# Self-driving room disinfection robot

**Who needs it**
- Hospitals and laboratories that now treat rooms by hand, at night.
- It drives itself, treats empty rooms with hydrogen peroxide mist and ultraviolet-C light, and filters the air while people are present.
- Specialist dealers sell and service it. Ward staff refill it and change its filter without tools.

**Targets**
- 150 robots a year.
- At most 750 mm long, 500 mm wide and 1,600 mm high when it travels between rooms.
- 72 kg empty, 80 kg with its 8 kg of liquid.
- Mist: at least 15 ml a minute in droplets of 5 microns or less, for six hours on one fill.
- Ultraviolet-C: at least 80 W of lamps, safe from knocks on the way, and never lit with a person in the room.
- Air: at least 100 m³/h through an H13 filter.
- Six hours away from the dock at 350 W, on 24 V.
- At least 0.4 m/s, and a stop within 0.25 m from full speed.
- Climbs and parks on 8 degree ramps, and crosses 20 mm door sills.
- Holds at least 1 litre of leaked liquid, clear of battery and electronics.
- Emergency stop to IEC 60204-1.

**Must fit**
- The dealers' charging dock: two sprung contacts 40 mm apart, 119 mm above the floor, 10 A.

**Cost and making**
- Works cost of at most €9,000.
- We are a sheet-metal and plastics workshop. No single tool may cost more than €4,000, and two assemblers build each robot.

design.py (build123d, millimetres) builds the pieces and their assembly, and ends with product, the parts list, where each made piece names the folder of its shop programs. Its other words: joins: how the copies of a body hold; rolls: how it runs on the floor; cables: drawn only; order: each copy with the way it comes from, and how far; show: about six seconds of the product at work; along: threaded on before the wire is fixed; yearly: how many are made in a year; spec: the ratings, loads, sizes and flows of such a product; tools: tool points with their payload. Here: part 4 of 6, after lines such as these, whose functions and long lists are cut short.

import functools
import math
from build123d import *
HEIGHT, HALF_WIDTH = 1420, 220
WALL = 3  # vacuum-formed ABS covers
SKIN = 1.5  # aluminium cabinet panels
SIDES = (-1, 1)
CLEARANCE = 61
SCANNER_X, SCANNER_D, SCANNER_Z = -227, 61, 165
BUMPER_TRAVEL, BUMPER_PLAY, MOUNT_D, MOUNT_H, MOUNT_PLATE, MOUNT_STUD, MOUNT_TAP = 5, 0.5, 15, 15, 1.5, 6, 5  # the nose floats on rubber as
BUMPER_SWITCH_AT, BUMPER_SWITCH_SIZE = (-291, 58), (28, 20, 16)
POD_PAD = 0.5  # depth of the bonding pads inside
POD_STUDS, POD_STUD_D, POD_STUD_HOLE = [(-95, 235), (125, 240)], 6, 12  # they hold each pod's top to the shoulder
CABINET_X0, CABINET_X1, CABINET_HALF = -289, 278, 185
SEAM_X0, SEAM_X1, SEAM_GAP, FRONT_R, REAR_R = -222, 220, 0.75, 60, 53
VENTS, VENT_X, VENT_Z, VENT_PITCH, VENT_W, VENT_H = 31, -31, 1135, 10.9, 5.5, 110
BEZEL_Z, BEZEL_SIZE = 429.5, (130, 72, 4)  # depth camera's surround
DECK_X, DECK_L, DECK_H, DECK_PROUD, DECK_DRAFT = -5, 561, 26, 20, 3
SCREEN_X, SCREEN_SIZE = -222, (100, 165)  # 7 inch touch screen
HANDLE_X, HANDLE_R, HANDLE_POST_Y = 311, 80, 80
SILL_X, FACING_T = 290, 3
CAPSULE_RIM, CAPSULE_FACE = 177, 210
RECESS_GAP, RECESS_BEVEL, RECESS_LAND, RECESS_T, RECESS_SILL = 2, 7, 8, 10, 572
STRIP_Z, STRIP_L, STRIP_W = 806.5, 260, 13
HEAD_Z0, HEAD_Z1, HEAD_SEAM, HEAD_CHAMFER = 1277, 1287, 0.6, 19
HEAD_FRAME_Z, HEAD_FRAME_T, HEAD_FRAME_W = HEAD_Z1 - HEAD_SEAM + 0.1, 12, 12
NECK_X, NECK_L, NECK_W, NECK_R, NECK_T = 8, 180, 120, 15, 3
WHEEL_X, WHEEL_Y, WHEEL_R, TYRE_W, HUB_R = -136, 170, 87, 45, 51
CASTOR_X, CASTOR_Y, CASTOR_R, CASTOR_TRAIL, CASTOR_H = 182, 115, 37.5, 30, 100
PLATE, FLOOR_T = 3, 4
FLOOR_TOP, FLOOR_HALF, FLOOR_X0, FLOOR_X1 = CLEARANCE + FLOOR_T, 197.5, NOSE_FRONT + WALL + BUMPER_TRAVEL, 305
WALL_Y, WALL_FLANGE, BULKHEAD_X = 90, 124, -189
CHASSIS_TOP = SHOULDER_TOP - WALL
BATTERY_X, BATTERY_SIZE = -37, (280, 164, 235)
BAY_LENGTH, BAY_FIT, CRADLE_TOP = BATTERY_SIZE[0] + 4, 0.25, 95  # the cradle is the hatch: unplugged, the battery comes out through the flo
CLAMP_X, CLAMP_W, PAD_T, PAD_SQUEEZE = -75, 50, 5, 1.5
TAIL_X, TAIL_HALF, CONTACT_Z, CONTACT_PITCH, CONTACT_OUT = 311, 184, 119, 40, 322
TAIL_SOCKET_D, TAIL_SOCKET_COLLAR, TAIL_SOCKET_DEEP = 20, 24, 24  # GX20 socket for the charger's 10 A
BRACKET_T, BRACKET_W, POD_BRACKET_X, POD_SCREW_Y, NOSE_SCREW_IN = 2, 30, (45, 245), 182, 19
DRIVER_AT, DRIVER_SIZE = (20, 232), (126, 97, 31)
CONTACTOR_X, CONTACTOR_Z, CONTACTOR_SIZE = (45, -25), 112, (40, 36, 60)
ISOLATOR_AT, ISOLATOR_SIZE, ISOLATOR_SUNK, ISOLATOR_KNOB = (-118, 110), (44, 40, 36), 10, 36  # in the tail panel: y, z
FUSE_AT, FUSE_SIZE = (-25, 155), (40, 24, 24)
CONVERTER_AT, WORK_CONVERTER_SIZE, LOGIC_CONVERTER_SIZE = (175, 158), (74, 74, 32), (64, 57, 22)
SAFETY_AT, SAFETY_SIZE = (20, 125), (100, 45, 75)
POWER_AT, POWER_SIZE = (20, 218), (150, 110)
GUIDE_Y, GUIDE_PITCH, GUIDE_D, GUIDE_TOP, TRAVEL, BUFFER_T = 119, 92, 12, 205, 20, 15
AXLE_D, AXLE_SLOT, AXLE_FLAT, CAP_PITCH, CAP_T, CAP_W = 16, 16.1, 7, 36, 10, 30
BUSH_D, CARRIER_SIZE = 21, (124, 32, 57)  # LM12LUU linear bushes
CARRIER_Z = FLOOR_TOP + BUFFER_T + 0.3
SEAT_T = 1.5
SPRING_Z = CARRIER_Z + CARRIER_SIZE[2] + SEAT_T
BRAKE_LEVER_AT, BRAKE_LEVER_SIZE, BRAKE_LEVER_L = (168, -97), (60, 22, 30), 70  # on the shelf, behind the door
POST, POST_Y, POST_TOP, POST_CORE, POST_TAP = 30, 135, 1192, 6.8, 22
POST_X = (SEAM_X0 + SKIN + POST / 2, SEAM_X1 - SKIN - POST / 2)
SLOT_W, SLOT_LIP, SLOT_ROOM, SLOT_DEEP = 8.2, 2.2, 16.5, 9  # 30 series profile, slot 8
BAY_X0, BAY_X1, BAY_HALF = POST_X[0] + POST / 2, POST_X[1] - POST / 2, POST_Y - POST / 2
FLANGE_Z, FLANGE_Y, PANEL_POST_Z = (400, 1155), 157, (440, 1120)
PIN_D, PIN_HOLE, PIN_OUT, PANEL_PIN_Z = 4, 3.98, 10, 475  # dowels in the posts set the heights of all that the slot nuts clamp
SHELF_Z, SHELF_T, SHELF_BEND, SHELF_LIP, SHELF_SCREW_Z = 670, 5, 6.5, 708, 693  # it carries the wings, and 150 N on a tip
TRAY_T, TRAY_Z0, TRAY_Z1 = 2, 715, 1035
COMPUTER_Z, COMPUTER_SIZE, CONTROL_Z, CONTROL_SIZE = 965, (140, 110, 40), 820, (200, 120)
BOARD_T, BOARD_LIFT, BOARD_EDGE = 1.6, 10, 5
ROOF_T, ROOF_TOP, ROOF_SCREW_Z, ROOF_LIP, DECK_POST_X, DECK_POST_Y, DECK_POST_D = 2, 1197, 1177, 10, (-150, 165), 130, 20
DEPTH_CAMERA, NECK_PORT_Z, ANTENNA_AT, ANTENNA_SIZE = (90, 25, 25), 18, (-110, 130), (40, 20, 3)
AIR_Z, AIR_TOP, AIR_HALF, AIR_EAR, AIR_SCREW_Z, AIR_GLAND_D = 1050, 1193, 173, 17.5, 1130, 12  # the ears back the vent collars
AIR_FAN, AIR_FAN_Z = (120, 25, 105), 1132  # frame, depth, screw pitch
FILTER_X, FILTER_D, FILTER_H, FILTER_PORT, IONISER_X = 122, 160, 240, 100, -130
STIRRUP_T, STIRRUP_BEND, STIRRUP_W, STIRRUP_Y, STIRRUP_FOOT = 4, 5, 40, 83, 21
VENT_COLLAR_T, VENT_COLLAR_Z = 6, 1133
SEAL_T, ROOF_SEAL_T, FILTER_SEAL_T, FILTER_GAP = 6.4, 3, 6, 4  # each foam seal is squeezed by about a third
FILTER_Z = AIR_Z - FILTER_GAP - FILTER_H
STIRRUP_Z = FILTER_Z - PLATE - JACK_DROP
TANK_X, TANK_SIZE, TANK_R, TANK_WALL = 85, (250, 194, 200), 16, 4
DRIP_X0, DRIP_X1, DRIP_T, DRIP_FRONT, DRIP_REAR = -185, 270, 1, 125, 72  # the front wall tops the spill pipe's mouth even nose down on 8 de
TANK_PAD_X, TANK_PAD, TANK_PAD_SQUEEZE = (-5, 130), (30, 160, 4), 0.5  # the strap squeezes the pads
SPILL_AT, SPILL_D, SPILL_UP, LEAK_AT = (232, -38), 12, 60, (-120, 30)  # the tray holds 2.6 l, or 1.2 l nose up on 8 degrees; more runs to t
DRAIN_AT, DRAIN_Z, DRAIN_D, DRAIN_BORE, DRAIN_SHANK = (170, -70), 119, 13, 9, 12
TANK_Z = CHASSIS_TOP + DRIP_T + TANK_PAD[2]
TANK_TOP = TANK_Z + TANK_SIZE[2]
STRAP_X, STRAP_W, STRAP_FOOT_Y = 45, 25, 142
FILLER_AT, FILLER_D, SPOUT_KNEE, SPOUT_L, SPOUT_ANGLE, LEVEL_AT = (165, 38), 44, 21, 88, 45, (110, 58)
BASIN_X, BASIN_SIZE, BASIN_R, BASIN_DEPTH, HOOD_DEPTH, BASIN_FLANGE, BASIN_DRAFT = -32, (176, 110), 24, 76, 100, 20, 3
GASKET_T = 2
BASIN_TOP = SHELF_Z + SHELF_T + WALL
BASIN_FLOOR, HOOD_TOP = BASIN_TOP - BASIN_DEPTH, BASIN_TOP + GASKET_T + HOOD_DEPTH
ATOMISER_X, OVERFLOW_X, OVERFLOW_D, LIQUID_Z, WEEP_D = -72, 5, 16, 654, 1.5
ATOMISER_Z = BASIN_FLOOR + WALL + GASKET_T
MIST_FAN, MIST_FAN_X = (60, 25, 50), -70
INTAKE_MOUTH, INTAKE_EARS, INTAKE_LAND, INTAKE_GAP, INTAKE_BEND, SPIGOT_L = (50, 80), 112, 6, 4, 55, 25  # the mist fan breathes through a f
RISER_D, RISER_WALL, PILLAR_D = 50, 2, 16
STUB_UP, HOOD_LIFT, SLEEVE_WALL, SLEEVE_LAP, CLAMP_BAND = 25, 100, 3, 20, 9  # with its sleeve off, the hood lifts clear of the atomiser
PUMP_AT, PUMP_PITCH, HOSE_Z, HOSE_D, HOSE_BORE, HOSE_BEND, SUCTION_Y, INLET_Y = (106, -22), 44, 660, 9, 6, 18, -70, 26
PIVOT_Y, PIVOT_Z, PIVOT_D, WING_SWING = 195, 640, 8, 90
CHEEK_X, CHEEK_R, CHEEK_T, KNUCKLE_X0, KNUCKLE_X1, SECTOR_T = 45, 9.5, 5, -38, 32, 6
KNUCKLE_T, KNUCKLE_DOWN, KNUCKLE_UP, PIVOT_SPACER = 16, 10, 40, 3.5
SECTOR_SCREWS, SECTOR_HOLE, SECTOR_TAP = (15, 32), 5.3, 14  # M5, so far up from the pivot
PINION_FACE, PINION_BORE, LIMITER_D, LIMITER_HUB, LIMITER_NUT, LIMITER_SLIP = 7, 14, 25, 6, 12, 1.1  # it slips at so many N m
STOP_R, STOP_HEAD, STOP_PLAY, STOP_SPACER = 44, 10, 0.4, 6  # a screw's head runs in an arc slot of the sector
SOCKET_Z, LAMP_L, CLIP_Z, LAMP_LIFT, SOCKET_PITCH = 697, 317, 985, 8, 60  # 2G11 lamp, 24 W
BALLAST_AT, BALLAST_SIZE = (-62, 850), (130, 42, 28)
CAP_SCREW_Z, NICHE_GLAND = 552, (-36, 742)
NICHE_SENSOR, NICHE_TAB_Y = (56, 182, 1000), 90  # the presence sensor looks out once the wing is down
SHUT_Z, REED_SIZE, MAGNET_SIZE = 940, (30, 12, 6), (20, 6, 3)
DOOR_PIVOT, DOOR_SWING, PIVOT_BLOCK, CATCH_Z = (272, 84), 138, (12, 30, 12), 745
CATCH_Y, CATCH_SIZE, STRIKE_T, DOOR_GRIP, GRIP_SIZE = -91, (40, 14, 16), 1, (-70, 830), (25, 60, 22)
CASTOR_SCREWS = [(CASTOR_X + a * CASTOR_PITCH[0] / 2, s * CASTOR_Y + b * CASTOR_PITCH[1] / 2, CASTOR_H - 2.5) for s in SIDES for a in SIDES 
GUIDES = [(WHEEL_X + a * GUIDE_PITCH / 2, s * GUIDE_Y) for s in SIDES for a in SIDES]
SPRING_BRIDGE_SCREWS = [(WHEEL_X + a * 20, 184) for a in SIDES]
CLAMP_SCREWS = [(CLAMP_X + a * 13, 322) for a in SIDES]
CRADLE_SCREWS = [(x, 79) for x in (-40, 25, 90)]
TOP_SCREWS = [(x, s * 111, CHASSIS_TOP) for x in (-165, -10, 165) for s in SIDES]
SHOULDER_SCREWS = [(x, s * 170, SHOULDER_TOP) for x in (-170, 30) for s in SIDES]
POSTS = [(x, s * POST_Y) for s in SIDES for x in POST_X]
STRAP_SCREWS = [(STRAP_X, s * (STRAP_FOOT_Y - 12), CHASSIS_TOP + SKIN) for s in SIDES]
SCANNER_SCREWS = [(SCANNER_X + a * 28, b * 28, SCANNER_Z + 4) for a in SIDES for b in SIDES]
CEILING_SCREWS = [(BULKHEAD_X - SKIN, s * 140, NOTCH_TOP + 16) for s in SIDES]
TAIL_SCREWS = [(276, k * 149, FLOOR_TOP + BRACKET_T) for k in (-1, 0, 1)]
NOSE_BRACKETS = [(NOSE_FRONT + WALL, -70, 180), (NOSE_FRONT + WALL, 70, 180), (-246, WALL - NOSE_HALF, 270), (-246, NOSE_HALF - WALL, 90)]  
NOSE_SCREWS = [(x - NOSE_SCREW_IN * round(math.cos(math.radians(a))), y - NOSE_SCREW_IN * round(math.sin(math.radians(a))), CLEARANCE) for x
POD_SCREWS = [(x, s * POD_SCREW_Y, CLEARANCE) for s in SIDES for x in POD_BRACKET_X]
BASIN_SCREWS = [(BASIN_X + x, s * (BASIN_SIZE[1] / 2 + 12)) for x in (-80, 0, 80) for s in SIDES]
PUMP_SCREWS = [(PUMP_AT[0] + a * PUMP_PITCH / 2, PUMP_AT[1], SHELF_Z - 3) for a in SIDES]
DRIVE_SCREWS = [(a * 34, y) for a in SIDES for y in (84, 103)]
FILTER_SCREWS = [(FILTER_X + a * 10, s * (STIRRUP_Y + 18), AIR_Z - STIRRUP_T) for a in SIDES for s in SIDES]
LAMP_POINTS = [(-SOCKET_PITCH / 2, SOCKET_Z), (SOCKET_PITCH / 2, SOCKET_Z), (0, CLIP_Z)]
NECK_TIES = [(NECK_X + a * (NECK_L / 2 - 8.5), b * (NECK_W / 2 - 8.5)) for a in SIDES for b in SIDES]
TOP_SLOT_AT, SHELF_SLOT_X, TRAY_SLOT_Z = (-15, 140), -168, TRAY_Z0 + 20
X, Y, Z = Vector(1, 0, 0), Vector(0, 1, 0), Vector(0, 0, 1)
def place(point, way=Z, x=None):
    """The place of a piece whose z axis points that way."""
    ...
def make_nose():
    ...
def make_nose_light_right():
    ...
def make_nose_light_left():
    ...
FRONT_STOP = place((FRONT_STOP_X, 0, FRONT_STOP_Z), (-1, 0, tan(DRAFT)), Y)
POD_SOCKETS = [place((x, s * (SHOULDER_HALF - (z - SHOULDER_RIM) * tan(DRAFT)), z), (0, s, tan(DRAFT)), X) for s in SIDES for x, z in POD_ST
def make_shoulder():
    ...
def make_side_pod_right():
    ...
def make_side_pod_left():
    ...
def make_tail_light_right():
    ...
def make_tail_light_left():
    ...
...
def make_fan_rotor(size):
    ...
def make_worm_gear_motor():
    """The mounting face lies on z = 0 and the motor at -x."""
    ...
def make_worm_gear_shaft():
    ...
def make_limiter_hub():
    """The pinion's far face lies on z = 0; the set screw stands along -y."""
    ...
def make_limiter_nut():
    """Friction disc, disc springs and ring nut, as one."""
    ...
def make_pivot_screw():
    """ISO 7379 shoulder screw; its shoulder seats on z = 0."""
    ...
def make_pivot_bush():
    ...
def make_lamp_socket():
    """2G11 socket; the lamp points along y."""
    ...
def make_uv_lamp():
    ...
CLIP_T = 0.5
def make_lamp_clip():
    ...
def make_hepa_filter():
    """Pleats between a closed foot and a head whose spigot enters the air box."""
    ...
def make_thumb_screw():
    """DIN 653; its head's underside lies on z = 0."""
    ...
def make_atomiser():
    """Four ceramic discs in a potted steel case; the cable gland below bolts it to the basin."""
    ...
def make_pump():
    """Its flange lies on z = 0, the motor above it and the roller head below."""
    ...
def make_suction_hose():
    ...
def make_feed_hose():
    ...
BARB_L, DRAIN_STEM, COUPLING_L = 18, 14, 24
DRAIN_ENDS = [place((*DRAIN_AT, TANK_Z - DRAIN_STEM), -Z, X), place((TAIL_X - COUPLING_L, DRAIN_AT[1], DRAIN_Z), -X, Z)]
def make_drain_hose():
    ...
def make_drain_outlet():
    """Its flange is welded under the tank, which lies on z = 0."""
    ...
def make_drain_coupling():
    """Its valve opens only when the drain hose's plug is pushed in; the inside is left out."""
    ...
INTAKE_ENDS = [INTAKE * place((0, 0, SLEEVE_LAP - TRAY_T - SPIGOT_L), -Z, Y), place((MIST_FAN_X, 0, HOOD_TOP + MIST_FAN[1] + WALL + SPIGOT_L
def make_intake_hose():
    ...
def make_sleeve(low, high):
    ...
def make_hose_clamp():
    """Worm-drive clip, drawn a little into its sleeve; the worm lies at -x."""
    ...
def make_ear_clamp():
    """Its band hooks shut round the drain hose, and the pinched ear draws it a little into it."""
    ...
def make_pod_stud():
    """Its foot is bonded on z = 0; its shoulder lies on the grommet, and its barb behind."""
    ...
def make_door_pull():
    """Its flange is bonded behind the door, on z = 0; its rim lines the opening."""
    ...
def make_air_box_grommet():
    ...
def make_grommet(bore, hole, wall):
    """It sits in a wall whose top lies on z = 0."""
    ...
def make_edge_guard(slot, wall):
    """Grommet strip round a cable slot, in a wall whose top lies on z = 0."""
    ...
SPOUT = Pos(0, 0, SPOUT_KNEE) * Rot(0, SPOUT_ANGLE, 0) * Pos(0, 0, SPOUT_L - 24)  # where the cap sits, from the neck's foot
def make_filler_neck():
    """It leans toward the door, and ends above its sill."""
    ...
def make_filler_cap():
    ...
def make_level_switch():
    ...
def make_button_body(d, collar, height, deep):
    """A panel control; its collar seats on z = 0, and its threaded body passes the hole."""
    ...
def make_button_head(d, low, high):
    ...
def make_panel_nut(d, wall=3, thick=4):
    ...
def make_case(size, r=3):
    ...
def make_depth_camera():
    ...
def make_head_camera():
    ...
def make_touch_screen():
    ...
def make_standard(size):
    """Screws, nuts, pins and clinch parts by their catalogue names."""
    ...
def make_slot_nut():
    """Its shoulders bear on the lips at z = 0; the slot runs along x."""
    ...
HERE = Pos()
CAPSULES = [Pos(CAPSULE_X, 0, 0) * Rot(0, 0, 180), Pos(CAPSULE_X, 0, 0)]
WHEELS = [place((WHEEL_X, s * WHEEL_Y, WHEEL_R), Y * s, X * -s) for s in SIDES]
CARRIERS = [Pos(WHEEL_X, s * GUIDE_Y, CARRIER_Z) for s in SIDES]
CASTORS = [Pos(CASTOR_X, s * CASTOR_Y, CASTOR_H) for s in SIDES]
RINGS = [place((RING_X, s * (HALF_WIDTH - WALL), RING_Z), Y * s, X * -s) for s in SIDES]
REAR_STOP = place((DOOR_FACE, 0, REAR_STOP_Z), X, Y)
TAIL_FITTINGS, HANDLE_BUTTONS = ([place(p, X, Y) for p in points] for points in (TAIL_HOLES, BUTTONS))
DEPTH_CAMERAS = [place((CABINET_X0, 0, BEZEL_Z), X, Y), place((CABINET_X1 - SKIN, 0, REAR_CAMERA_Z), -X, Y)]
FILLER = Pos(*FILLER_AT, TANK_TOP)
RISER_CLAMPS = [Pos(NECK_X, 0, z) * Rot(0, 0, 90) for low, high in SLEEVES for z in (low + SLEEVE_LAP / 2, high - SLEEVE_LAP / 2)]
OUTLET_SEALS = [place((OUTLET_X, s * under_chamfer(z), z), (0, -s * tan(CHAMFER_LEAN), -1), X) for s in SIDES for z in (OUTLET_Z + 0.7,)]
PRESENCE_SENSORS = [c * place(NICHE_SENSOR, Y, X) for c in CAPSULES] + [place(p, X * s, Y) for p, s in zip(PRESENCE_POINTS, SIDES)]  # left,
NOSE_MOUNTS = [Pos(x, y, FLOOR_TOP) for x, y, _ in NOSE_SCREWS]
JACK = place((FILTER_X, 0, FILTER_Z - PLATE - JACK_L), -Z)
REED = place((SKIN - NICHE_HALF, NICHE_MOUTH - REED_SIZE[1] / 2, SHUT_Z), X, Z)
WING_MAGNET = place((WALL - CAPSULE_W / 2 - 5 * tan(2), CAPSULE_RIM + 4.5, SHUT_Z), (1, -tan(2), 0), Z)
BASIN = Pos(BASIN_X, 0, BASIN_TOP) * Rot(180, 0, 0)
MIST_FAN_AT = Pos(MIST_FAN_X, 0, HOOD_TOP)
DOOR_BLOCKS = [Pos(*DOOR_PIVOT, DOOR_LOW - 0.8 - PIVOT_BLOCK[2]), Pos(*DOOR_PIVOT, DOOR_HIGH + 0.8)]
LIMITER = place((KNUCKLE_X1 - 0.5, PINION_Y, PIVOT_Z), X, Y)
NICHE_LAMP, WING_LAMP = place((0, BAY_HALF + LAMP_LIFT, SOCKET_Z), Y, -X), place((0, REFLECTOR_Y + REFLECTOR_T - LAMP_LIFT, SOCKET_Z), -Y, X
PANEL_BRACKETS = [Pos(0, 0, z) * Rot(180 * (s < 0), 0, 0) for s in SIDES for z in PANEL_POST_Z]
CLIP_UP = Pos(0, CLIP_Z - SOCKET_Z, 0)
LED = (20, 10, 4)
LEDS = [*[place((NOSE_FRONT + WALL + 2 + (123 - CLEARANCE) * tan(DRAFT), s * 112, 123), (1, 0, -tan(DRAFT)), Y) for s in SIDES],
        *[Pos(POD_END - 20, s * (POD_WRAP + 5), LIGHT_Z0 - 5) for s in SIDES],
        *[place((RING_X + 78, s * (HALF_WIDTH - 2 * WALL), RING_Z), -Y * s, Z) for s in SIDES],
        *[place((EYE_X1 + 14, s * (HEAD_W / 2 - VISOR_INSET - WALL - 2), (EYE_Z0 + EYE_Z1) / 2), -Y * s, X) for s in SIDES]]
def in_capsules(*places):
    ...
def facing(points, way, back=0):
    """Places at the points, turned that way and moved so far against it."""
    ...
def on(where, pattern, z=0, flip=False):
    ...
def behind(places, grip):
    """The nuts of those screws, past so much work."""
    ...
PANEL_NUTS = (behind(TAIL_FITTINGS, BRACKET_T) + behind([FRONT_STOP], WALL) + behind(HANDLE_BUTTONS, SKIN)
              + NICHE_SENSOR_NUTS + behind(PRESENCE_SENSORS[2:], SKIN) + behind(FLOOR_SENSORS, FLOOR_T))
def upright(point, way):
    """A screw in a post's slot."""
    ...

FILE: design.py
def fasteners():
    """Each kind of fastening by its job: catalogue name and places."""
    castor = facing(CASTOR_SCREWS, -Z)
    bridge = [place((x, s * (WALL_Y + PLATE + FLOOR_T), z), Y * s) for s in SIDES for x, z in SPRING_BRIDGE_SCREWS]
    skirt, nose = facing(POD_SCREWS, -Z), facing(NOSE_SCREWS, -Z)
    clamp, cradle = ([place((x, s * (WALL_Y + PLATE), z), Y * s) for s in SIDES for x, z in points] for points in (CLAMP_SCREWS, CRADLE_SCREWS))
    units = [p for where, size in LEFT_UNITS + RIGHT_UNITS for p in on(where, ear_holes(size), 2)]
    catch, handle = on(CATCH, ear_holes(CATCH_SIZE), 2), facing(HANDLE_SCREWS, X)
    top, shoulder, strap = (facing(points, Z) for points in (TOP_SCREWS, SHOULDER_SCREWS, STRAP_SCREWS))
    rear, front, bracket = facing(REAR_SCREWS, X), facing(FRONT_SCREWS, -X), facing(BRACKET_SCREWS, X, -PLATE)
    drive = in_capsules(*facing([(x, y, SHELF_Z + SHELF_T) for x, y in DRIVE_SCREWS], Z))
    stop = in_capsules(*facing([STOP_AT], -X, -STOP_SPACER))
    module = on(COMPUTER, ear_holes(COMPUTER_SIZE), 2) + on(INTAKE, INTAKE_SCREWS, 2)
    lever = on(BRAKE_LEVER, ear_holes(BRAKE_LEVER_SIZE), 2)
    ballast = in_capsules(*on(BALLAST, ear_holes(BALLAST_SIZE), 2))
    niche = in_capsules(*facing(NICHE_SCREWS, -Y))
    tab = in_capsules(place((0, NICHE_TAB_Y, AIR_Z - SKIN), -Z))
    ioniser, holder = on(IONISER, ear_holes(IONISER_SIZE), 2), facing(FILTER_SCREWS, -Z)
    basin = facing([(x, y, BASIN_TOP + GASKET_T + WALL) for x, y in BASIN_SCREWS], Z)
    mist_fan = on(MIST_FAN_AT, square(MIST_FAN[2]), MIST_FAN[1] + WALL)
    ties = facing([(x, y, ROOF_TOP - ROOF_T) for x, y in NECK_TIES], -Z)
    deck = facing([(x, y, ROOF_TOP - ROOF_T) for x, y in DECK_POSTS], -Z)
    cap = in_capsules(place((0, BEZEL_FACE - RECESS_T, CAP_SCREW_Z), -Y))
    flange = lambda a: in_capsules(*facing([(a * REFLECTOR_HALF, PIVOT_Y, PIVOT_Z + up) for up in SECTOR_SCREWS], X * a))
    lamp_points = [(x, z - SOCKET_Z) for x, z in LAMP_POINTS]
    table = {
        "Castor screw": ("ISO7380 M6x12", castor), "Castor nut": ("CLINCH M6", behind(castor, 2.5 + PLATE)),
        "Axle screw": ("ISO7380 M6x20", [p for c in CARRIERS for p in on(c, [(a * CAP_PITCH / 2, 0) for a in SIDES], -0.3 - CAP_T, True)]),
        "Guide head screw": ("ISO7380 M6x16", facing([(x, y, GUIDE_TOP + FLOOR_T) for x, y in GUIDES], Z)),
        "Guide foot screw": ("ISO7380 M6x16", facing([(x, y, CLEARANCE) for x, y in GUIDES], -Z)),
        "Spring bridge screw": ("ISO7380 M6x12", bridge), "Spring bridge nut": ("CLINCH M6", behind(bridge, FLOOR_T + PLATE)),
        "Battery clamp screw": ("ISO7380 M5x10", clamp), "Battery clamp nut": ("CLINCH M5", behind(clamp, 2 * PLATE + BAY_FIT)),
        "Cradle screw": ("ISO7380 M4x8", cradle),
        "Wall unit screw": ("ISO7380 M4x8", units), "Wall unit nut": ("CLINCH M4", behind(units, 2 + PLATE)),
        "Power board standoff": ("STANDOFF M3x10", on(POWER_BOARD, board_holes(POWER_SIZE), -BOARD_LIFT)),
        "Power board screw": ("ISO7380 M3x8", on(POWER_BOARD, board_holes(POWER_SIZE), BOARD_T)),
        "Scanner screw": ("ISO7380 M3x8", facing(SCANNER_SCREWS, Z)),
        "Bumper switch screw": ("ISO7380 M4x6", facing(BUMPER_SWITCH_SCREWS, Z)),
        "Nose screw": ("ISO10642 M4x8", nose), "Nose nut": ("CLINCH M4", behind(nose, FLOOR_T + MOUNT_H + BRACKET_T)),
        "Isolator standoff": ("STANDOFF M4x10", on(ISOLATOR, ear_holes(ISOLATOR_SIZE), -ISOLATOR_SUNK)),
        "Isolator screw": ("ISO7380 M4x8", on(ISOLATOR, ear_holes(ISOLATOR_SIZE), 2)),
        "Brake lever screw": ("ISO7380 M4x10", lever), "Brake lever nut": ("CLINCH M4", behind(lever, 2 + SHELF_T)),
        "Ceiling screw": ("ISO7380 M3x6", facing(CEILING_SCREWS, -X)),
        "Tail screw": ("ISO7380 M4x6", facing(TAIL_SCREWS, Z)),
        "Contact block screw": ("ISO7380 M4x12", facing(CONTACT_SCREWS, X)),
        "Contact nut": ("ISO10511 M6", facing(CONTACTS, -X, -CONTACT_BLOCK_T)),
        "Skirt screw": ("ISO10642 M4x10", skirt), "Skirt nut": ("CLINCH M4", behind(skirt, FLOOR_T + BRACKET_T)),
        "Top screw": ("ISO7380 M5x10", top), "Top nut": ("CLINCH M5", behind(top, 2 * PLATE)),
        "Post bolt": ("ISO4762 M8x20", facing([(x, y, CHASSIS_TOP - PLATE) for x, y in POSTS], -Z)),
        "Shoulder screw": ("ISO7380 M5x10", shoulder), "Shoulder nut": ("CLINCH M5", behind(shoulder, WALL + PLATE)),
        "Strap screw": ("ISO7380 M5x8", strap), "Strap nut": ("CLINCH M5", behind(strap, SKIN + PLATE)),
        "Shelf screw": ("ISO7380 M5x12", [upright((x, s * (BAY_HALF - SHELF_T), SHELF_SCREW_Z), -Y * s) for s in SIDES for x in POST_X]),
        "Tray screw": ("ISO7380 M5x10", [upright(p, X) for p in TRAY_SCREWS]),
        "Air box screw": ("ISO7380 M5x10", [upright(p, X if p[0] < 0 else -X) for p in AIR_SCREWS]),
        "Roof screw": ("ISO7380 M5x10", [upright(p, X if p[0] > 0 else -X) for p in ROOF_SCREWS]),
        "Rear post screw": ("ISO7380 M5x12", [upright((SEAM_X1 + BRACKET_T, s * POST_Y, z), X) for s in SIDES for z in PANEL_POST_Z]),
        "Front post screw": ("ISO7380 M5x12", [upright((SEAM_X0 - BRACKET_T, s * POST_Y, z), -X) for s in SIDES for z in PANEL_POST_Z]),
        "Front panel screw": ("ISO7380 M3x6", front), "Front panel nut": ("CLINCH M3", behind(front, SKIN + BRACKET_T)),
        "Rear panel screw": ("ISO7380 M4x6", rear), "Rear panel nut": ("CLINCH M4", behind(rear, SKIN + BRACKET_T)),
        "Module screw": ("ISO7380 M4x6", module), "Module nut": ("CLINCH M4", behind(module, 2 + TRAY_T)),
        "Control board standoff": ("STANDOFF M3x10", on(CONTROL_BOARD, board_holes(CONTROL_SIZE), -BOARD_LIFT)),
        "Control board screw": ("ISO7380 M3x8", on(CONTROL_BOARD, board_holes(CONTROL_SIZE), BOARD_T)),
        "Ballast screw": ("ISO7380 M4x6", ballast), "Ballast nut": ("CLINCH M4", behind(ballast, 2 + SKIN)),
        "Niche screw": ("ISO7380 M4x10", niche), "Niche nut": ("CLINCH M4", behind(niche, SHELF_T + SKIN)),
        "Niche tab screw": ("ISO7380 M4x6", tab), "Ioniser screw": ("ISO7380 M4x6", ioniser), "Filter screw": ("ISO7380 M4x10", holder),
        "Air box nut": ("CLINCH M4", behind(tab, 2 * SKIN) + behind(holder, STIRRUP_T + SKIN) + behind(ioniser, 2 + SKIN)),
        "Jack nut": ("CLINCH M6", [Pos(FILTER_X, 0, STIRRUP_Z)]),
        "Air fan screw": ("TAPPING 4.8x9.5", [p for f in AIR_FANS for p in on(f, square(AIR_FAN[2]), -SKIN, True)]),
        "Basin screw": ("ISO7380 M4x16", basin), "Basin nut": ("CLINCH M4", behind(basin, 2 * WALL + GASKET_T + SHELF_T)),
        "Pump screw": ("ISO7380 M3x10", facing(PUMP_SCREWS, -Z)), "Pump nut": ("CLINCH M3", facing(PUMP_SCREWS, Z, -3 - SHELF_T)),
        "Mist fan screw": ("ISO4762 M4x40", mist_fan),
        "Mist fan nut": ("ISO10511 M4", behind(mist_fan[:2], MIST_FAN[1] + 2 * WALL + DRIP_T) + behind(mist_fan[2:], MIST_FAN[1] + 2 * WALL)),
        "Neck screw": ("ISO4762 M5x100", ties), "Pillar insert": ("INSERT M5x8", [p * Pos(0, 0, ROOF_TOP - ROOF_T - HEAD_Z0 - WALL) for p in ties]),
        "Deck screw": ("ISO7380 M5x10", deck), "Deck insert": ("INSERT M5x8", [p * Pos(0, 0, -ROOF_T) for p in deck]),
        "Cap screw": ("ISO7380 M5x10", cap), "Cap insert": ("INSERT M5x8", [p * Pos(0, 0, RECESS_BEVEL - RECESS_T) for p in cap]),
        "Handle screw": ("ISO10642 M6x45", handle), "Handle nut": ("CLINCH M6", behind(handle, HANDLE_X - CABINET_X1 + SKIN + PLATE)),
        "Handle bracket screw": ("ISO7380 M5x8", bracket), "Handle bracket nut": ("CLINCH M5", behind(bracket, PLATE + ROOF_T)),
        "Catch screw": ("ISO7380 M4x6", catch), "Catch nut": ("CLINCH M4", behind(catch, 2 + SKIN)),
        "Door pin": ("ISO2338 4x20", [DOOR_BLOCKS[0], DOOR_BLOCKS[1] * Pos(0, 0, PIVOT_BLOCK[2]) * Rot(180, 0, 0)]),
        "Door washer": ("NYLON M4", [Pos(*DOOR_PIVOT, DOOR_LOW - 0.8)]),
        "Drive screw": ("ISO7380 M5x16", drive), "Drive nut": ("CLINCH M5", behind(drive, SHELF_T + CHEEK_T)),
        "Stop screw": ("ISO4762 M6x16", stop), "Stop nut": ("CLINCH M6", behind(stop, STOP_SPACER + CHEEK_T)),
        "Motor screw": ("ISO7380 M4x10", in_capsules(*on(WORM_MOTOR, WORM_HOLES, CHEEK_T))),
        "Limiter set screw": ("ISO4026 M4x8", in_capsules(LIMITER * place((0, -11, PINION_FACE + LIMITER_HUB / 2), -Y))),
        "Sector screw": ("ISO7380 M5x20", flange(1)), "Knuckle screw": ("ISO7380 M5x12", flange(-1)),
    }
    for name, (z, way) in POST_PINS.items():
        ways = [Vector(way.X * math.copysign(1, x), way.Y * math.copysign(1, y)) for x, y in POSTS]
        table[name] = "ISO2338 4x32", [place(Vector(*p, z) + out * (POST / 2 + PIN_OUT), -out) for p, out in zip(POSTS, ways)]
    for name, lamp in (("Niche", NICHE_LAMP), ("Wing", WING_LAMP)):
        table[f"{name} lamp standoff"] = "STANDOFF M3x8", in_capsules(*on(lamp, lamp_points, -LAMP_LIFT))
        table[f"{name} lamp screw"] = "ISO7380 M3x8", in_capsules(*on(lamp, lamp_points[:2], 2), *on(lamp, lamp_points[2:], CLIP_T))
    return table


FASTENERS = fasteners()
SLOT_GRIPS = {"Shelf screw": SHELF_T, "Tray screw": TRAY_T, "Air box screw": SKIN, "Roof screw": ROOF_T, "Rear post screw": SKIN + BRACKET_T, "Front post screw": SKIN + BRACKET_T}
SLOT_NUTS = [p * Pos(0, 0, -grip - SLOT_LIP) for name, grip in SLOT_GRIPS.items() for p in FASTENERS[name][1]]


def at(places, piece):
    return [p * piece for p in places]


def fitted(name):
    size, places = FASTENERS[name]
    return at(places, make_standard(size))


if __name__ == "__main__":
    assembly = Compound(children=[
        HERE * make_floor_plate(),  # Floor plate-1
        HERE * make_castor_bridge(),  # Castor bridge-1
        HERE * make_chassis_wall_left(),  # Chassis wall left-1
        HERE * make_chassis_wall_right(),  # Chassis wall right-1
        HERE * make_bulkhead(),  # Bulkhead-1
        HERE * make_scanner_plate(),  # Scanner plate-1
        HERE * make_battery_stop(),  # Battery stop-1
        HERE * make_chassis_top(),  # Chassis top-1
        *at(CASTORS, make_castor_plate()),  # Castor plate
        *at(CASTORS, make_castor_fork()),  # Castor fork
        *at([c * place((CASTOR_TRAIL, 0, CASTOR_AXLE), Y) for c in CASTORS], make_castor_wheel()),  # Castor wheel
        *at(WHEELS, make_hub_motor_stator()),  # Hub motor stator
        *at(WHEELS, make_hub_motor_rotor()),  # Hub motor rotor
        *at(WHEELS, make_hub_motor_tyre()),  # Drive tyre
        *at(CARRIERS, make_wheel_carrier()),  # Wheel carrier
        *at([c * Pos(0, 0, -0.3) for c in CARRIERS], make_axle_cap()),  # Axle cap
        *at([Pos(*p, CARRIER_Z) for p in GUIDES], tube(BUSH_D, GUIDE_D, CARRIER_SIZE[2])),  # Linear bush
        *at([Pos(*p, FLOOR_TOP) for p in GUIDES], make_guide_post()),  # Guide post
        *at([Pos(*p, FLOOR_TOP) for p in GUIDES], tube(28, GUIDE_D - 0.3, BUFFER_T + 0.3)),  # Droop buffer
        *at([Pos(*p, SPRING_Z - SEAT_T) for p in GUIDES], make_spring_seat()),  # Spring seat
        *at([Pos(*p, SPRING_Z + TRAVEL) for p in GUIDES], tube(20, GUIDE_D - 0.3, GUIDE_TOP - SPRING_Z - TRAVEL)),  # Bump stop
        *at([Pos(*p, SPRING_Z) for p in GUIDES], make_wheel_spring()),  # Wheel spring
        *at([Pos(WHEEL_X, 0, 0) * Rot(0, 0, a) for a in (180, 0)], make_spring_bridge()),  # Spring bridge
        HERE * make_battery_cradle(),  # Battery cradle-1
        Pos(BATTERY_X, 0, FLOOR_TOP) * make_battery(),  # Battery-1
        Pos(CLAMP_X, 0, BATTERY_TOP - PAD_SQUEEZE) * make_battery_pad(),  # Battery pad-1
        HERE * make_battery_clamp(),  # Battery clamp-1
        WHEEL_DRIVER * make_module(DRIVER_SIZE, 12),  # Wheel driver-1
        BATTERY_PLUG * make_battery_plug(),  # Battery plug-1
        ISOLATOR * make_isolator(),  # Battery isolator-1
        WORK_CONVERTER * make_module(WORK_CONVERTER_SIZE, 8),  # Work converter-1
        LOGIC_CONVERTER * make_module(LOGIC_CONVERTER_SIZE, 7),  # Logic converter-1
        *at(CONTACTORS, make_module(CONTACTOR_SIZE)),  # Contactor
        DRIVE_FUSE * make_module(FUSE_SIZE),  # Drive fuse-1
        SAFETY_RELAY * make_module(SAFETY_SIZE),  # Safety relay-1
        POWER_BOARD * make_power_board(),  # Power board-1
        Pos(SCANNER_X, 0, SCANNER_Z) * make_scanner_base(),  # Laser scanner base-1
        Pos(SCANNER_X, 0, SCANNER_Z) * make_scanner_hood(),  # Laser scanner window-1
        HERE * make_notch_ceiling(),  # Notch ceiling-1
        HERE * make_tail_panel(),  # Tail panel-1
        place((TAIL_X - BRACKET_T, 0, CONTACT_Z), X, Y) * make_contact_block(),  # Contact block-1
        *at(facing(CONTACTS, X), make_charge_contact()),  # Charge contact
        TAIL_FITTINGS[0] * make_button_body(16, 19, 2.5, 30),  # Main switch-1
        TAIL_SOCKET * make_button_body(TAIL_SOCKET_D, TAIL_SOCKET_COLLAR, 2.5, TAIL_SOCKET_DEEP),  # Charging socket-1
        *at(behind([TAIL_SOCKET], BRACKET_T), make_panel_nut(TAIL_SOCKET_D, 1.5, 2)),  # Charging socket nut
        *at(TAIL_FITTINGS[1:3], make_button_body(16, 19, 2.5, 40)),  # Rear ranger
        TAIL_FITTINGS[3] * make_drain_coupling(),  # Drain coupling-1
        *at(PANEL_NUTS, make_panel_nut(16)),  # Panel nut
        HERE * make_nose(),  # Nose-1
        HERE * make_nose_light_left(),  # Nose light left-1
        HERE * make_nose_light_right(),  # Nose light right-1
        *at([Pos(x, y, FLOOR_TOP + MOUNT_H) * Rot(0, 0, a) for x, y, a in NOSE_BRACKETS], make_nose_bracket()),  # Nose bracket
        *at(NOSE_MOUNTS, make_nose_mount_base()),  # Nose mount base
        *at(NOSE_MOUNTS, make_nose_mount_rubber()),  # Nose mount rubber
        *at(NOSE_MOUNTS, make_nose_mount_stud()),  # Nose mount stud
        *at(BUMPER_SWITCHES, make_module(BUMPER_SWITCH_SIZE)),  # Bumper switch
        *at(BUMPER_SWITCHES, make_bumper_plunger()),  # Bumper switch plunger
        *at(FLOOR_SENSORS, make_button_body(16, 19, 2.5, 40)),  # Floor sensor
        HERE * make_shoulder(),  # Shoulder-1
        FRONT_STOP * make_button_body(16, 19, 4, 36),  # Front stop button body-1
        FRONT_STOP * make_button_head(22, 4, 16),  # Front stop button head-1
        HERE * make_side_pod_left(),  # Side pod left-1
        HERE * make_side_pod_right(),  # Side pod right-1
        *at([Pos(x, y, FLOOR_TOP) * Rot(0, 0, 180 * (y < 0)) for x, y, _ in POD_SCREWS], make_pod_bracket()),  # Pod bracket
        *at(RINGS, make_light_ring()),  # Light ring
        *at(RINGS, make_side_disc()),  # Side disc
        *at([place((x, s * (HALF_WIDTH - WALL + pad), z), -Y * s) for s in SIDES for (x, z), pad in zip(POD_STUDS, (0, POD_PAD))], make_pod_stud()),  # Pod stud
        *at(POD_SOCKETS, make_grommet(POD_STUD_D, POD_STUD_HOLE, WALL)),  # Pod grommet
        HERE * make_tail_light_left(),  # Tail light left-1
        HERE * make_tail_light_right(),  # Tail light right-1
        *at(LEDS, make_case(LED, 1)),  # LED module
        *at([Pos(*p, CHASSIS_TOP) for p in POSTS], make_frame_post()),  # Frame post
        *at(SLOT_NUTS, make_slot_nut()),  # Slot nut
        *at([Pos(TOP_SLOT_AT[0], s * TOP_SLOT_AT[1], CHASSIS_TOP) for s in SIDES], make_edge_guard("top", PLATE)),  # Top edge guard
        Pos(SHELF_SLOT_X, 0, SHELF_Z + SHELF_T) * Rot(0, 0, 90) * make_edge_guard("shelf", SHELF_T),  # Shelf edge guard-1
        place((BAY_X0, 0, TRAY_SLOT_Z), -X, Y) * make_edge_guard("tray", TRAY_T),  # Tray edge guard-1
        Pos(0, 0, CHASSIS_TOP) * make_drip_tray(),  # Drip tray-1
        Pos(*SPILL_AT, CLEARANCE) * make_spill_pipe(),  # Spill pipe-1
        Pos(*LEAK_AT, CHASSIS_TOP + DRIP_T) * make_case((30, 20, 10)),  # Leak sensor-1
        *at([Pos(x, 0, CHASSIS_TOP + DRIP_T) for x in TANK_PAD_X], make_tank_pad()),  # Tank pad
        Pos(*DRAIN_AT, CHASSIS_TOP + DRIP_T) * make_grommet(DRAIN_SHANK, DRAIN_SHANK + 4, DRIP_T),  # Drain grommet-1
        Pos(*DRAIN_AT, TANK_Z) * make_drain_outlet(),  # Drain outlet-1
        HERE * make_drain_hose(),  # Drain hose-1
        *at([p * Pos(0, 0, BARB_L / 2) for p in DRAIN_ENDS], make_ear_clamp()),  # Drain clamp
        Pos(TANK_X, 0, TANK_Z) * make_tank(),  # Tank-1
        Pos(STRAP_X, 0, CHASSIS_TOP) * make_tank_strap(),  # Tank strap-1
        FILLER * make_filler_neck(),  # Filler neck-1
        FILLER * SPOUT * make_filler_cap(),  # Filler cap-1
        Pos(*LEVEL_AT, TANK_TOP) * make_grommet(20, 24, TANK_WALL),  # Level grommet-1
        Pos(*LEVEL_AT, TANK_TOP + 2) * make_level_switch(),  # Level switch-1
        Pos(OVERFLOW_X, 0, TANK_TOP) * make_grommet(OVERFLOW_D, OVERFLOW_D + 4, TANK_WALL),  # Overflow grommet-1
        Pos(PUMP_AT[0], SUCTION_Y, TANK_TOP) * make_grommet(HOSE_D, HOSE_D + 4, TANK_WALL),  # Hose grommet-1
        HERE * make_mist_shelf(),  # Mist shelf-1
        BRAKE_LEVER * make_module(BRAKE_LEVER_SIZE),  # Brake lever body-1
        BRAKE_LEVER * make_brake_lever_arm(),  # Brake lever arm-1
        Pos(*PUMP_AT, SHELF_Z) * make_pump(),  # Dosing pump-1
        HERE * make_suction_hose(),  # Suction hose-1
        HERE * make_feed_hose(),  # Feed hose-1
        BASIN * make_mist_basin(),  # Mist basin-1

        Pos(OVERFLOW_X, 0, OVERFLOW_Z0) * make_overflow_pipe(),  # Overflow pipe-1
        Pos(ATOMISER_X, 0, BASIN_FLOOR + WALL) * make_atomiser_seal(),  # Atomiser seal-1
        Pos(ATOMISER_X, 0, ATOMISER_Z) * make_atomiser(),  # Atomiser-1
        place((ATOMISER_X, 0, BASIN_FLOOR), -Z) * make_panel_nut(12),  # Atomiser nut-1
        Pos(BASIN_X, 0, BASIN_TOP) * make_basin_gasket(),  # Basin gasket-1
        Pos(BASIN_X, 0, BASIN_TOP + GASKET_T) * make_mist_hood(),  # Mist hood-1
        MIST_FAN_AT * make_fan_frame(MIST_FAN),  # Mist fan frame-1
        MIST_FAN_AT * make_fan_rotor(MIST_FAN),  # Mist fan rotor-1
        MIST_FAN_AT * Pos(0, 0, MIST_FAN[1]) * make_fan_inlet(),  # Fan inlet-1
        INTAKE * make_mist_intake(),  # Mist intake-1
        INTAKE * Pos(0, 0, INTAKE_L + INTAKE_GAP - FILTER_SEAL_T) * make_intake_seal(),  # Intake seal-1
        HERE * make_intake_hose(),  # Intake hose-1
        *at([p * Pos(0, 0, SLEEVE_LAP / 2) for p in INTAKE_ENDS], make_hose_clamp()),  # Intake clamp
        MIST_FAN_AT * Pos(0, 0, -WALL) * make_splash_baffle(),  # Splash baffle-1
        Pos(NECK_X, 0, STUB_Z0) * make_mist_stub(),  # Mist stub-1
        Pos(NECK_X, 0, RISER_Z0) * make_mist_riser(),  # Mist riser-1
        Pos(NECK_X, 0, SLEEVES[0][0]) * make_sleeve(*SLEEVES[0]),  # Hood sleeve-1
        Pos(NECK_X, 0, SLEEVES[1][0]) * make_sleeve(*SLEEVES[1]),  # Head sleeve-1
        *at(RISER_CLAMPS, make_hose_clamp()),  # Riser clamp
        Pos(NECK_X, 0, AIR_Z + SKIN) * make_grommet(RISER_D, RISER_D + 6, SKIN),  # Riser grommet-1
        HERE * make_board_tray(),  # Board tray-1
        CONTROL_BOARD * make_control_board(),  # Control board-1
        COMPUTER * make_module(COMPUTER_SIZE, 14),  # Computer-1
        SPEAKER * make_case(SPEAKER_SIZE),  # Speaker-1
        HERE * make_air_box(),  # Air box-1
        place(AIR_GLAND, -X, -Y) * make_air_box_grommet(),  # Air box grommet-1
        *at(in_capsules(place((NICHE_GLAND[0], BAY_HALF + SKIN, NICHE_GLAND[1]), Y)), make_grommet(16, 20, SKIN)),  # Niche grommet
        *at(AIR_FANS, make_fan_frame(AIR_FAN)),  # Air fan frame
        *at(AIR_FANS, make_fan_rotor(AIR_FAN)),  # Air fan rotor
        *at([place((VENT_X, s * AIR_HALF, VENT_COLLAR_Z), Y * s, X) for s in SIDES], make_vent_collar()),  # Vent collar
        IONISER * make_module(IONISER_SIZE),  # Ioniser-1
        HERE * make_filter_holder(),  # Filter holder-1
        HERE * make_filter_seal(),  # Filter seal-1
        Pos(FILTER_X, 0, AIR_Z - FILTER_GAP) * make_filter_stop(),  # Filter stop-1
        Pos(FILTER_X, 0, FILTER_Z - PLATE) * make_filter_plate(),  # Filter plate-1
        Pos(FILTER_X, 0, FILTER_Z) * make_hepa_filter(),  # HEPA filter-1
        JACK * make_thumb_screw(),  # Filter jack screw-1
        *at(CAPSULES, make_lamp_niche()),  # Lamp niche
        *at(in_capsules(REED), make_case(REED_SIZE, 1)),  # Wing switch
        *at(in_capsules(BALLAST), make_module(BALLAST_SIZE)),  # Lamp ballast
        *at(in_capsules(NICHE_LAMP, WING_LAMP), make_lamp_socket()),  # Lamp socket
        *at(in_capsules(NICHE_LAMP, WING_LAMP), make_uv_lamp()),  # UV lamp
        *at(in_capsules(NICHE_LAMP * CLIP_UP, WING_LAMP * CLIP_UP), make_lamp_clip()),  # Lamp clip
        *at(CAPSULES, make_drive_bracket()),  # Drive bracket
        *at(in_capsules(*[place((a * CHEEK_X, PIVOT_Y, PIVOT_Z), X * a) for a in SIDES]), make_pivot_bush()),  # Pivot bush
        *at(in_capsules(WORM_MOTOR), make_worm_gear_motor()),  # Wing motor
        *at(in_capsules(WORM_MOTOR), make_worm_gear_shaft()),  # Wing motor shaft
        *at(in_capsules(LIMITER * Rot(0, 0, PINION_TURN)), make_wing_pinion()),  # Wing pinion
        *at(in_capsules(LIMITER), make_limiter_hub()),  # Torque limiter hub
        *at(in_capsules(LIMITER), make_limiter_nut()),  # Torque limiter nut
        *at(in_capsules(place((KNUCKLE_X1, PIVOT_Y, PIVOT_Z), X, -Y)), make_wing_sector()),  # Wing sector
        *at(in_capsules(Pos(0, PIVOT_Y, PIVOT_Z)), make_wing_knuckle()),  # Wing knuckle
        *at(in_capsules(*[place((a * KNUCKLE_X1, PIVOT_Y, PIVOT_Z), X * a) for a in SIDES]), make_pivot_screw()),  # Pivot screw
        *at(in_capsules(*[place((a * REFLECTOR_HALF, PIVOT_Y, PIVOT_Z), X * a) for a in SIDES]), tube(13, PIVOT_D + 0.2, PIVOT_SPACER)),  # Pivot spacer
        *at(in_capsules(place(STOP_AT, -X)), tube(12, 6.4, STOP_SPACER)),  # Stop spacer
        *at(CAPSULES, make_wing_reflector()),  # Wing reflector
        *at(CAPSULES, make_wing_cover()),  # Wing cover
        *at(in_capsules(WING_MAGNET), make_case(MAGNET_SIZE, 0.5)),  # Wing magnet
        *at(in_capsules(place((0, CAPSULE_FACE - WALL, STRIP_Z), Y, -X)), make_lamp_window()),  # Lamp window
        HERE * make_side_panel_left(),  # Side panel left-1
        HERE * make_side_panel_right(),  # Side panel right-1
        *at(CAPSULES, make_capsule_bezel()),  # Capsule bezel
        *at(CAPSULES, make_lower_cap()),  # Lower cap
        *at(in_capsules(place((0, BEZEL_FACE - RECESS_BEVEL, CAP_SCREW_Z), Y)), make_cap_post()),  # Cap post
        *at([place((VENT_X, s * BEZEL_FACE, VENT_COLLAR_Z), -Y * s, X) for s in SIDES], make_vent_seal()),  # Vent seal
        HERE * make_trim_rail_left(),  # Trim rail left-1
        HERE * make_trim_rail_right(),  # Trim rail right-1
        *at([Pos(0, -2 * CABINET_HALF - FACING_T, 0), HERE], make_side_inlay()),  # Side inlay
        *at(PANEL_BRACKETS, make_panel_bracket()),  # Panel bracket
        *at(PANEL_BRACKETS, make_rear_bracket()),  # Rear bracket
        HERE * make_front_panel(),  # Front panel-1
        place((CABINET_X0, 0, BEZEL_Z), -X, Y) * make_camera_bezel(),  # Camera bezel-1
        *at(DEPTH_CAMERAS, make_depth_camera()),  # Depth camera
        HERE * make_rear_surround(),  # Rear surround-1
        HERE * make_rear_facing(),  # Rear facing-1
        HERE * make_sill_left(),  # Sill left-1
        HERE * make_sill_right(),  # Sill right-1
        HERE * make_handle(),  # Handle-1
        *at(facing(HANDLE_POSTS, X), make_handle_post()),  # Handle post
        HERE * make_handle_bracket(),  # Handle bracket-1
        REAR_STOP * make_button_body(22, 27, 8, 46),  # Rear stop button body-1
        REAR_STOP * make_button_head(31, 8, 20),  # Rear stop button head-1
        *at(behind([REAR_STOP], FACING_T + SKIN), make_panel_nut(22)),  # Rear stop button nut
        HANDLE_BUTTONS[0] * make_button_body(16, 19, 2.5, 30),  # Reset button-1
        HANDLE_BUTTONS[1] * make_button_body(16, 19, 2.5, 30),  # Brake release button-1
        HERE * make_rear_door(),  # Rear door-1
        place((DOOR_FACE - SKIN, *DOOR_GRIP), X, Y) * make_door_pull(),  # Door pull-1
        *at(DOOR_BLOCKS, make_door_pivot_block()),  # Door pivot block
        HERE * make_catch_bracket(),  # Catch bracket-1
        CATCH * make_module(CATCH_SIZE),  # Door catch-1
        place((DOOR_FACE - SKIN, CATCH_Y, CATCH_Z), -X, Z) * make_case((*CATCH_SIZE[:2], STRIKE_T), 2),  # Strike plate-1
        HERE * make_roof(),  # Roof-1
        HERE * make_roof_seal(),  # Roof seal-1
        *at([Pos(*p, ROOF_TOP) for p in DECK_POSTS[:2]], make_deck_post_front()),  # Deck post front
        *at([Pos(*p, ROOF_TOP) for p in DECK_POSTS[2:]], make_deck_post_rear()),  # Deck post rear
        DECK_AT * make_deck(),  # Deck-1
        HERE * make_deck_seal(),  # Deck seal-1
        DECK_AT * Pos(0, 0, DECK_H - WALL) * make_neck_seal(),  # Neck seal-1
        DECK_AT * Pos(on_deck(SCREEN_X), 0, DECK_H - WALL) * make_touch_screen(),  # Touch screen-1
        DECK_AT * Pos(on_deck(ANTENNA_AT[0]), ANTENNA_AT[1], DECK_H - WALL) * Rot(180, 0, 0) * make_case(ANTENNA_SIZE, 1),  # Wi-Fi antenna-1
        HERE * make_head_collar(),  # Head collar-1
        Pos(NECK_X, 0, ROOF_TOP) * make_neck(),  # Neck-1
        place((NECK_X - NECK_L / 2, 0, ROOF_TOP + NECK_PORT_Z), -X) * make_grommet(16, 20, NECK_T),  # Neck grommet-1
        HERE * make_head_dish(),  # Head dish-1
        HERE * make_head_shell(),  # Head shell-1
        HERE * make_mist_spreader(),  # Mist spreader-1
        *at(OUTLET_SEALS, make_outlet_seal()),  # Outlet seal
        *at(PRESENCE_SENSORS, make_presence_sensor()),  # Presence sensor
        *at([Pos(*p, HEAD_Z0 + WALL) for p in NECK_TIES], make_head_pillar()),  # Head pillar
        HERE * make_visor(),  # Visor-1
        Pos(0, 0, HEAD_FRAME_Z) * make_head_frame(),  # Head frame-1
        HERE * make_eye_lens_left(),  # Eye lens left-1
        HERE * make_eye_lens_right(),  # Eye lens right-1
        HERE * make_visor_glazing(),  # Visor glazing-1
        HEAD_CAMERA * make_head_camera(),  # Head camera-1
        *fitted("Castor screw"),  # Castor screw
        *fitted("Castor nut"),  # Castor nut
        *fitted("Axle screw"),  # Axle screw
        *fitted("Guide head screw"),  # Guide head screw
        *fitted("Guide foot screw"),  # Guide foot screw
        *fitted("Spring bridge screw"),  # Spring bridge screw
        *fitted("Spring bridge nut"),  # Spring bridge nut
        *fitted("Battery clamp screw"),  # Battery clamp screw
        *fitted("Battery clamp nut"),  # Battery clamp nut
        *fitted("Cradle screw"),  # Cradle screw
        *fitted("Wall unit screw"),  # Wall unit screw
        *fitted("Wall unit nut"),  # Wall unit nut
        *fitted("Power board standoff"),  # Power board standoff
        *fitted("Power board screw"),  # Power board screw
        *fitted("Scanner screw"),  # Scanner screw
        *fitted("Bumper switch screw"),  # Bumper switch screw
        *fitted("Nose screw"),  # Nose screw
        *fitted("Nose nut"),  # Nose nut
        *fitted("Isolator standoff"),  # Isolator standoff
        *fitted("Isolator screw"),  # Isolator screw
        *fitted("Brake lever screw"),  # Brake lever screw
        *fitted("Brake lever nut"),  # Brake lever nut
        *fitted("Ceiling screw"),  # Ceiling screw
        *fitted("Tail screw"),  # Tail screw
        *fitted("Contact block screw"),  # Contact block screw
        *fitted("Contact nut"),  # Contact nut
        *fitted("Skirt screw"),  # Skirt screw
        *fitted("Skirt nut"),  # Skirt nut
        *fitted("Top screw"),  # Top screw
        *fitted("Top nut"),  # Top nut
        *fitted("Post bolt"),  # Post bolt
        *fitted("Panel pin"),  # Panel pin
        *fitted("Shelf pin"),  # Shelf pin
        *fitted("Air box pin"),  # Air box pin
        *fitted("Roof pin"),  # Roof pin
        *fitted("Shoulder screw"),  # Shoulder screw
        *fitted("Shoulder nut"),  # Shoulder nut
        *fitted("Strap screw"),  # Strap screw
        *fitted("Strap nut"),  # Strap nut
        *fitted("Shelf screw"),  # Shelf screw
        *fitted("Tray screw"),  # Tray screw
        *fitted("Air box screw"),  # Air box screw
        *fitted("Roof screw"),  # Roof screw
        *fitted("Rear post screw"),  # Rear post screw
        *fitted("Front post screw"),  # Front post screw
        *fitted("Front panel screw"),  # Front panel screw
        *fitted("Front panel nut"),  # Front panel nut
        *fitted("Rear panel screw"),  # Rear panel screw
        *fitted("Rear panel nut"),  # Rear panel nut
        *fitted("Module screw"),  # Module screw
        *fitted("Module nut"),  # Module nut
        *fitted("Control board standoff"),  # Control board standoff
        *fitted("Control board screw"),  # Control board screw
        *fitted("Ballast screw"),  # Ballast screw
        *fitted("Ballast nut"),  # Ballast nut
        *fitted("Niche screw"),  # Niche screw
        *fitted("Niche nut"),  # Niche nut
        *fitted("Niche tab screw"),  # Niche tab screw
        *fitted("Ioniser screw"),  # Ioniser screw
        *fitted("Filter screw"),  # Filter screw
        *fitted("Air box nut"),  # Air box nut
        *fitted("Jack nut"),  # Jack nut
        *fitted("Air fan screw"),  # Air fan screw
        *fitted("Basin screw"),  # Basin screw
        *fitted("Basin nut"),  # Basin nut
        *fitted("Pump screw"),  # Pump screw
        *fitted("Pump nut"),  # Pump nut
        *fitted("Mist fan screw"),  # Mist fan screw
        *fitted("Mist fan nut"),  # Mist fan nut
        *fitted("Neck screw"),  # Neck screw
        *fitted("Pillar insert"),  # Pillar insert
        *fitted("Deck screw"),  # Deck screw
        *fitted("Deck insert"),  # Deck insert
        *fitted("Cap screw"),  # Cap screw
        *fitted("Cap insert"),  # Cap insert
        *fitted("Handle screw"),  # Handle screw
        *fitted("Handle nut"),  # Handle nut
        *fitted("Handle bracket screw"),  # Handle bracket screw
        *fitted("Handle bracket nut"),  # Handle bracket nut
        *fitted("Catch screw"),  # Catch screw
        *fitted("Catch nut"),  # Catch nut
        *fitted("Door pin"),  # Door pin
        *fitted("Door washer"),  # Door washer
        *fitted("Drive screw"),  # Drive screw
        *fitted("Drive nut"),  # Drive nut
        *fitted("Stop screw"),  # Stop screw
        *fitted("Stop nut"),  # Stop nut
        *fitted("Motor screw"),  # Motor screw
        *fitted("Limiter set screw"),  # Limiter set screw
        *fitted("Sector screw"),  # Sector screw
        *fitted("Knuckle screw"),  # Knuckle screw
        *fitted("Niche lamp standoff"),  # Niche lamp standoff
        *fitted("Niche lamp screw"),  # Niche lamp screw
        *fitted("Wing lamp standoff"),  # Wing lamp standoff
        *fitted("Wing lamp screw"),  # Wing lamp screw
    ])


# ---------------------------------------------------------------- the product

def one(*names):
    return [f"{n}-1" for n in names]


def every(name, count=None):
    return [f"{name}-{k + 1}" for k in range(count or len(FASTENERS[name][1]))]


def sided(k, *names):
    """The copies on one side (0 left, 1 right). A name stands for a fastener or a pair; (name, n) has n copies a side."""
    out = []
    for name in names:
        name, n = name if isinstance(name, tuple) else (name, len(FASTENERS[name][1]) // 2 if name in FASTENERS else 1)
        out += every(name, 2 * n)[k * n:(k + 1) * n]
    return out


def panel_nuts(first, last):
    return every("Panel nut", last)[first - 1:]


def put(copies, way=Z, travel=60):
    return [{"put": [copies] if isinstance(copies, str) else copies, "from": [round(v, 4) + 0 for v in way], "travel": travel}]


def fit(name, copies=None, travel=0):
    """Fasteners go in along their own axes, one step for each direction."""
    size, places = FASTENERS[name]
    back = -1 if size.split()[0] in ("STANDOFF", "ISO2338") else 1
    ways = {}
    for copy, p in zip(every(name), places):
        if copies is None or copy in copies:
            ways.setdefault(tuple(round(back * v, 4) + 0 for v in Plane(p).z_dir), []).append(copy)
    length = float(size.partition("x")[2] or 8)
    return [step for way, names in ways.items() for step in put(names, way, travel or length + 4)]


def aside(name, steps, way=Z, travel=300):
    """Built on the bench, then brought in as one."""
    return [{"group": name, "steps": steps}, *put("@" + name, way, travel)]


def first(*copies):
    return [{"put": list(copies)}]


def laid(strips):
    return [{"put": strips, "in_place": "wound"}]  # a strip is laid once round its edge


def wheel_steps(k):
    s, side = SIDES[k], lambda *names: sided(k, *names)
    steps = first(*side("Wheel carrier")) + put(side(("Linear bush", 2)), -Z, 70) + put(side("Hub motor stator", "Hub motor rotor", "Drive tyre"), Y * s)
    steps += put(side("Axle cap"), -Z, 30) + fit("Axle screw", side("Axle screw")) + put(side(("Guide post", 2)), Z, 100) + put(side(("Droop buffer", 2)), -Z, 20)
    for name in ("Spring seat", "Bump stop", "Wheel spring"):
        steps += put(side((name, 2)), Z, 80)
    steps += put(side("Spring bridge"), Z, 60) + fit("Guide head screw", side("Guide head screw"))
    return aside(f"{NAMES[k]} suspension", steps, Y * s, 150)


def lamp_steps(k, n, name, way):
    socket, lamp, clip = (f"{piece}-{2 * k + n}" for piece in ("Lamp socket", "UV lamp", "Lamp clip"))
    steps = fit(f"{name} lamp standoff", sided(k, f"{name} lamp standoff")) + put([socket, clip], way)
    return steps + fit(f"{name} lamp screw", sided(k, f"{name} lamp screw")) + [{"put": [lamp], "path": [[0, 0, 8], list(way * 60)]}]


def niche_steps(k):
    s, side = SIDES[k], lambda *names: sided(k, *names)
    steps = first(*side("Lamp niche")) + fit("Niche nut", side("Niche nut")) + fit("Ballast nut", side("Ballast nut"))
    steps += lamp_steps(k, 1, "Niche", Y * s)
    steps += put(side("Niche grommet", "Wing switch"), Y * s) + put(side("Lamp ballast"), -Y * s) + fit("Ballast screw", side("Ballast screw"))
    outer, inner = panel_nuts(8 + 2 * k, 9 + 2 * k)
    steps += aside(f"{NAMES[k]} sensor", first(*side("Presence sensor")) + put(outer, -Y * s, 20), Y * s) + put(inner, -Y * s, 20)
    return aside(f"{NAMES[k]} niche", steps, Y * s, 120) + fit("Niche screw", side("Niche screw"))


def wing_steps(k):
    s, side = SIDES[k], lambda *names: sided(k, *names)
    bushes, pivots = side(("Pivot bush", 2)), side(("Pivot screw", 2))
    wing = first(*side("Wing reflector")) + lamp_steps(k, 2, "Wing", -Y * s)
    wing += put(side("Wing knuckle"), -Y * s) + put(side("Wing sector"), -Y * s, 90) + fit("Knuckle screw", side("Knuckle screw")) + fit("Sector screw", side("Sector screw"))
    drive = first(*side("Drive bracket")) + fit("Drive nut", side("Drive nut")) + fit("Stop nut", side("Stop nut"))
    drive += put(bushes[0], X * s, 20) + put(bushes[1], -X * s, 20) + put(side("Wing motor", "Wing motor shaft"), X * s)
    limiter = first(*side("Torque limiter hub")) + put(side("Wing pinion"), -X * s, 30) + put(side("Torque limiter nut"), -X * s, 20)
    drive += fit("Motor screw", side("Motor screw")) + aside(f"{NAMES[k]} limiter", limiter, -X * s, 20) + fit("Limiter set screw", side("Limiter set screw"), 70)
    drive += aside(f"{NAMES[k]} wing", wing, Y * s, 100) + put(side(("Pivot spacer", 2)), Y * s, 40) + put(pivots[0], -X * s) + put(pivots[1], X * s)
    drive += put(side("Stop spacer"), -Z, 80) + [{"put": side("Stop screw"), "path": [[-25 * s, 0, 0], [0, 0, -90]]}]
    return aside(f"{NAMES[k]} wing drive", drive, Y * s, 160) + fit("Drive screw", side("Drive screw"))


def side_panel_steps(k):
    """The wing's cover is bonded last, centred in the recess on 2 mm shims, so that the bond takes up the hinge's tolerances."""
    s, side, hand = SIDES[k], lambda *names: sided(k, *names), NAMES[k]
    cap = first(*side("Cap post")) + fit("Cap insert", side("Cap insert")) + put(side("Lower cap"), Y * s)
    steps = first(f"Side panel {hand}-1") + put(side("Capsule bezel", "Vent seal"), -Y * s)
    steps += aside(f"{hand} lower cap", cap, Y * s, 60) + fit("Cap screw", side("Cap screw"))
    steps = aside(f"{hand} side", steps + put(f"Trim rail {hand}-1", Y * s) + put(side("Side inlay"), Y * s), Y * s, 150)
    for name, end, way in (("Panel bracket", "Front", -X), ("Rear bracket", "Rear", X)):
        for bracket, nut in zip(side((name, 2)), side(f"{end} panel nut")):
            steps += aside(bracket, first(bracket) + fit(f"{end} panel nut", [nut]), way, 60)
        steps += fit(f"{end} post screw", side(f"{end} post screw"))
    cover = first(*side("Wing cover")) + put(side("Wing magnet"), -Y * s)
    return steps + aside(f"{hand} wing cover", cover, Y * s, 60) + put(side("Lamp window"), Y * s, 20)


def pod_steps(k):
    s, side, hand = SIDES[k], lambda *names: sided(k, *names), NAMES[k]
    brackets, nuts = side(("Pod bracket", 2)), side("Skirt nut")
    steps = first(f"Side pod {hand}-1") + put(side("Light ring"), -Y * s) + put(side("Side disc"), Y * s) + put(f"Tail light {hand}-1", -Y * s)
    steps += put(f"LED module-{3 + k}", Z, 20) + put(f"LED module-{5 + k}", -Y * s) + put(side(("Pod stud", 2)), -Y * s)
    for bracket, nut in zip(brackets, nuts):
        steps += aside(bracket, first(bracket) + fit("Skirt nut", [nut]), -Y * s, 60)
    return aside(f"{hand} pod", steps, Y * s, 100)
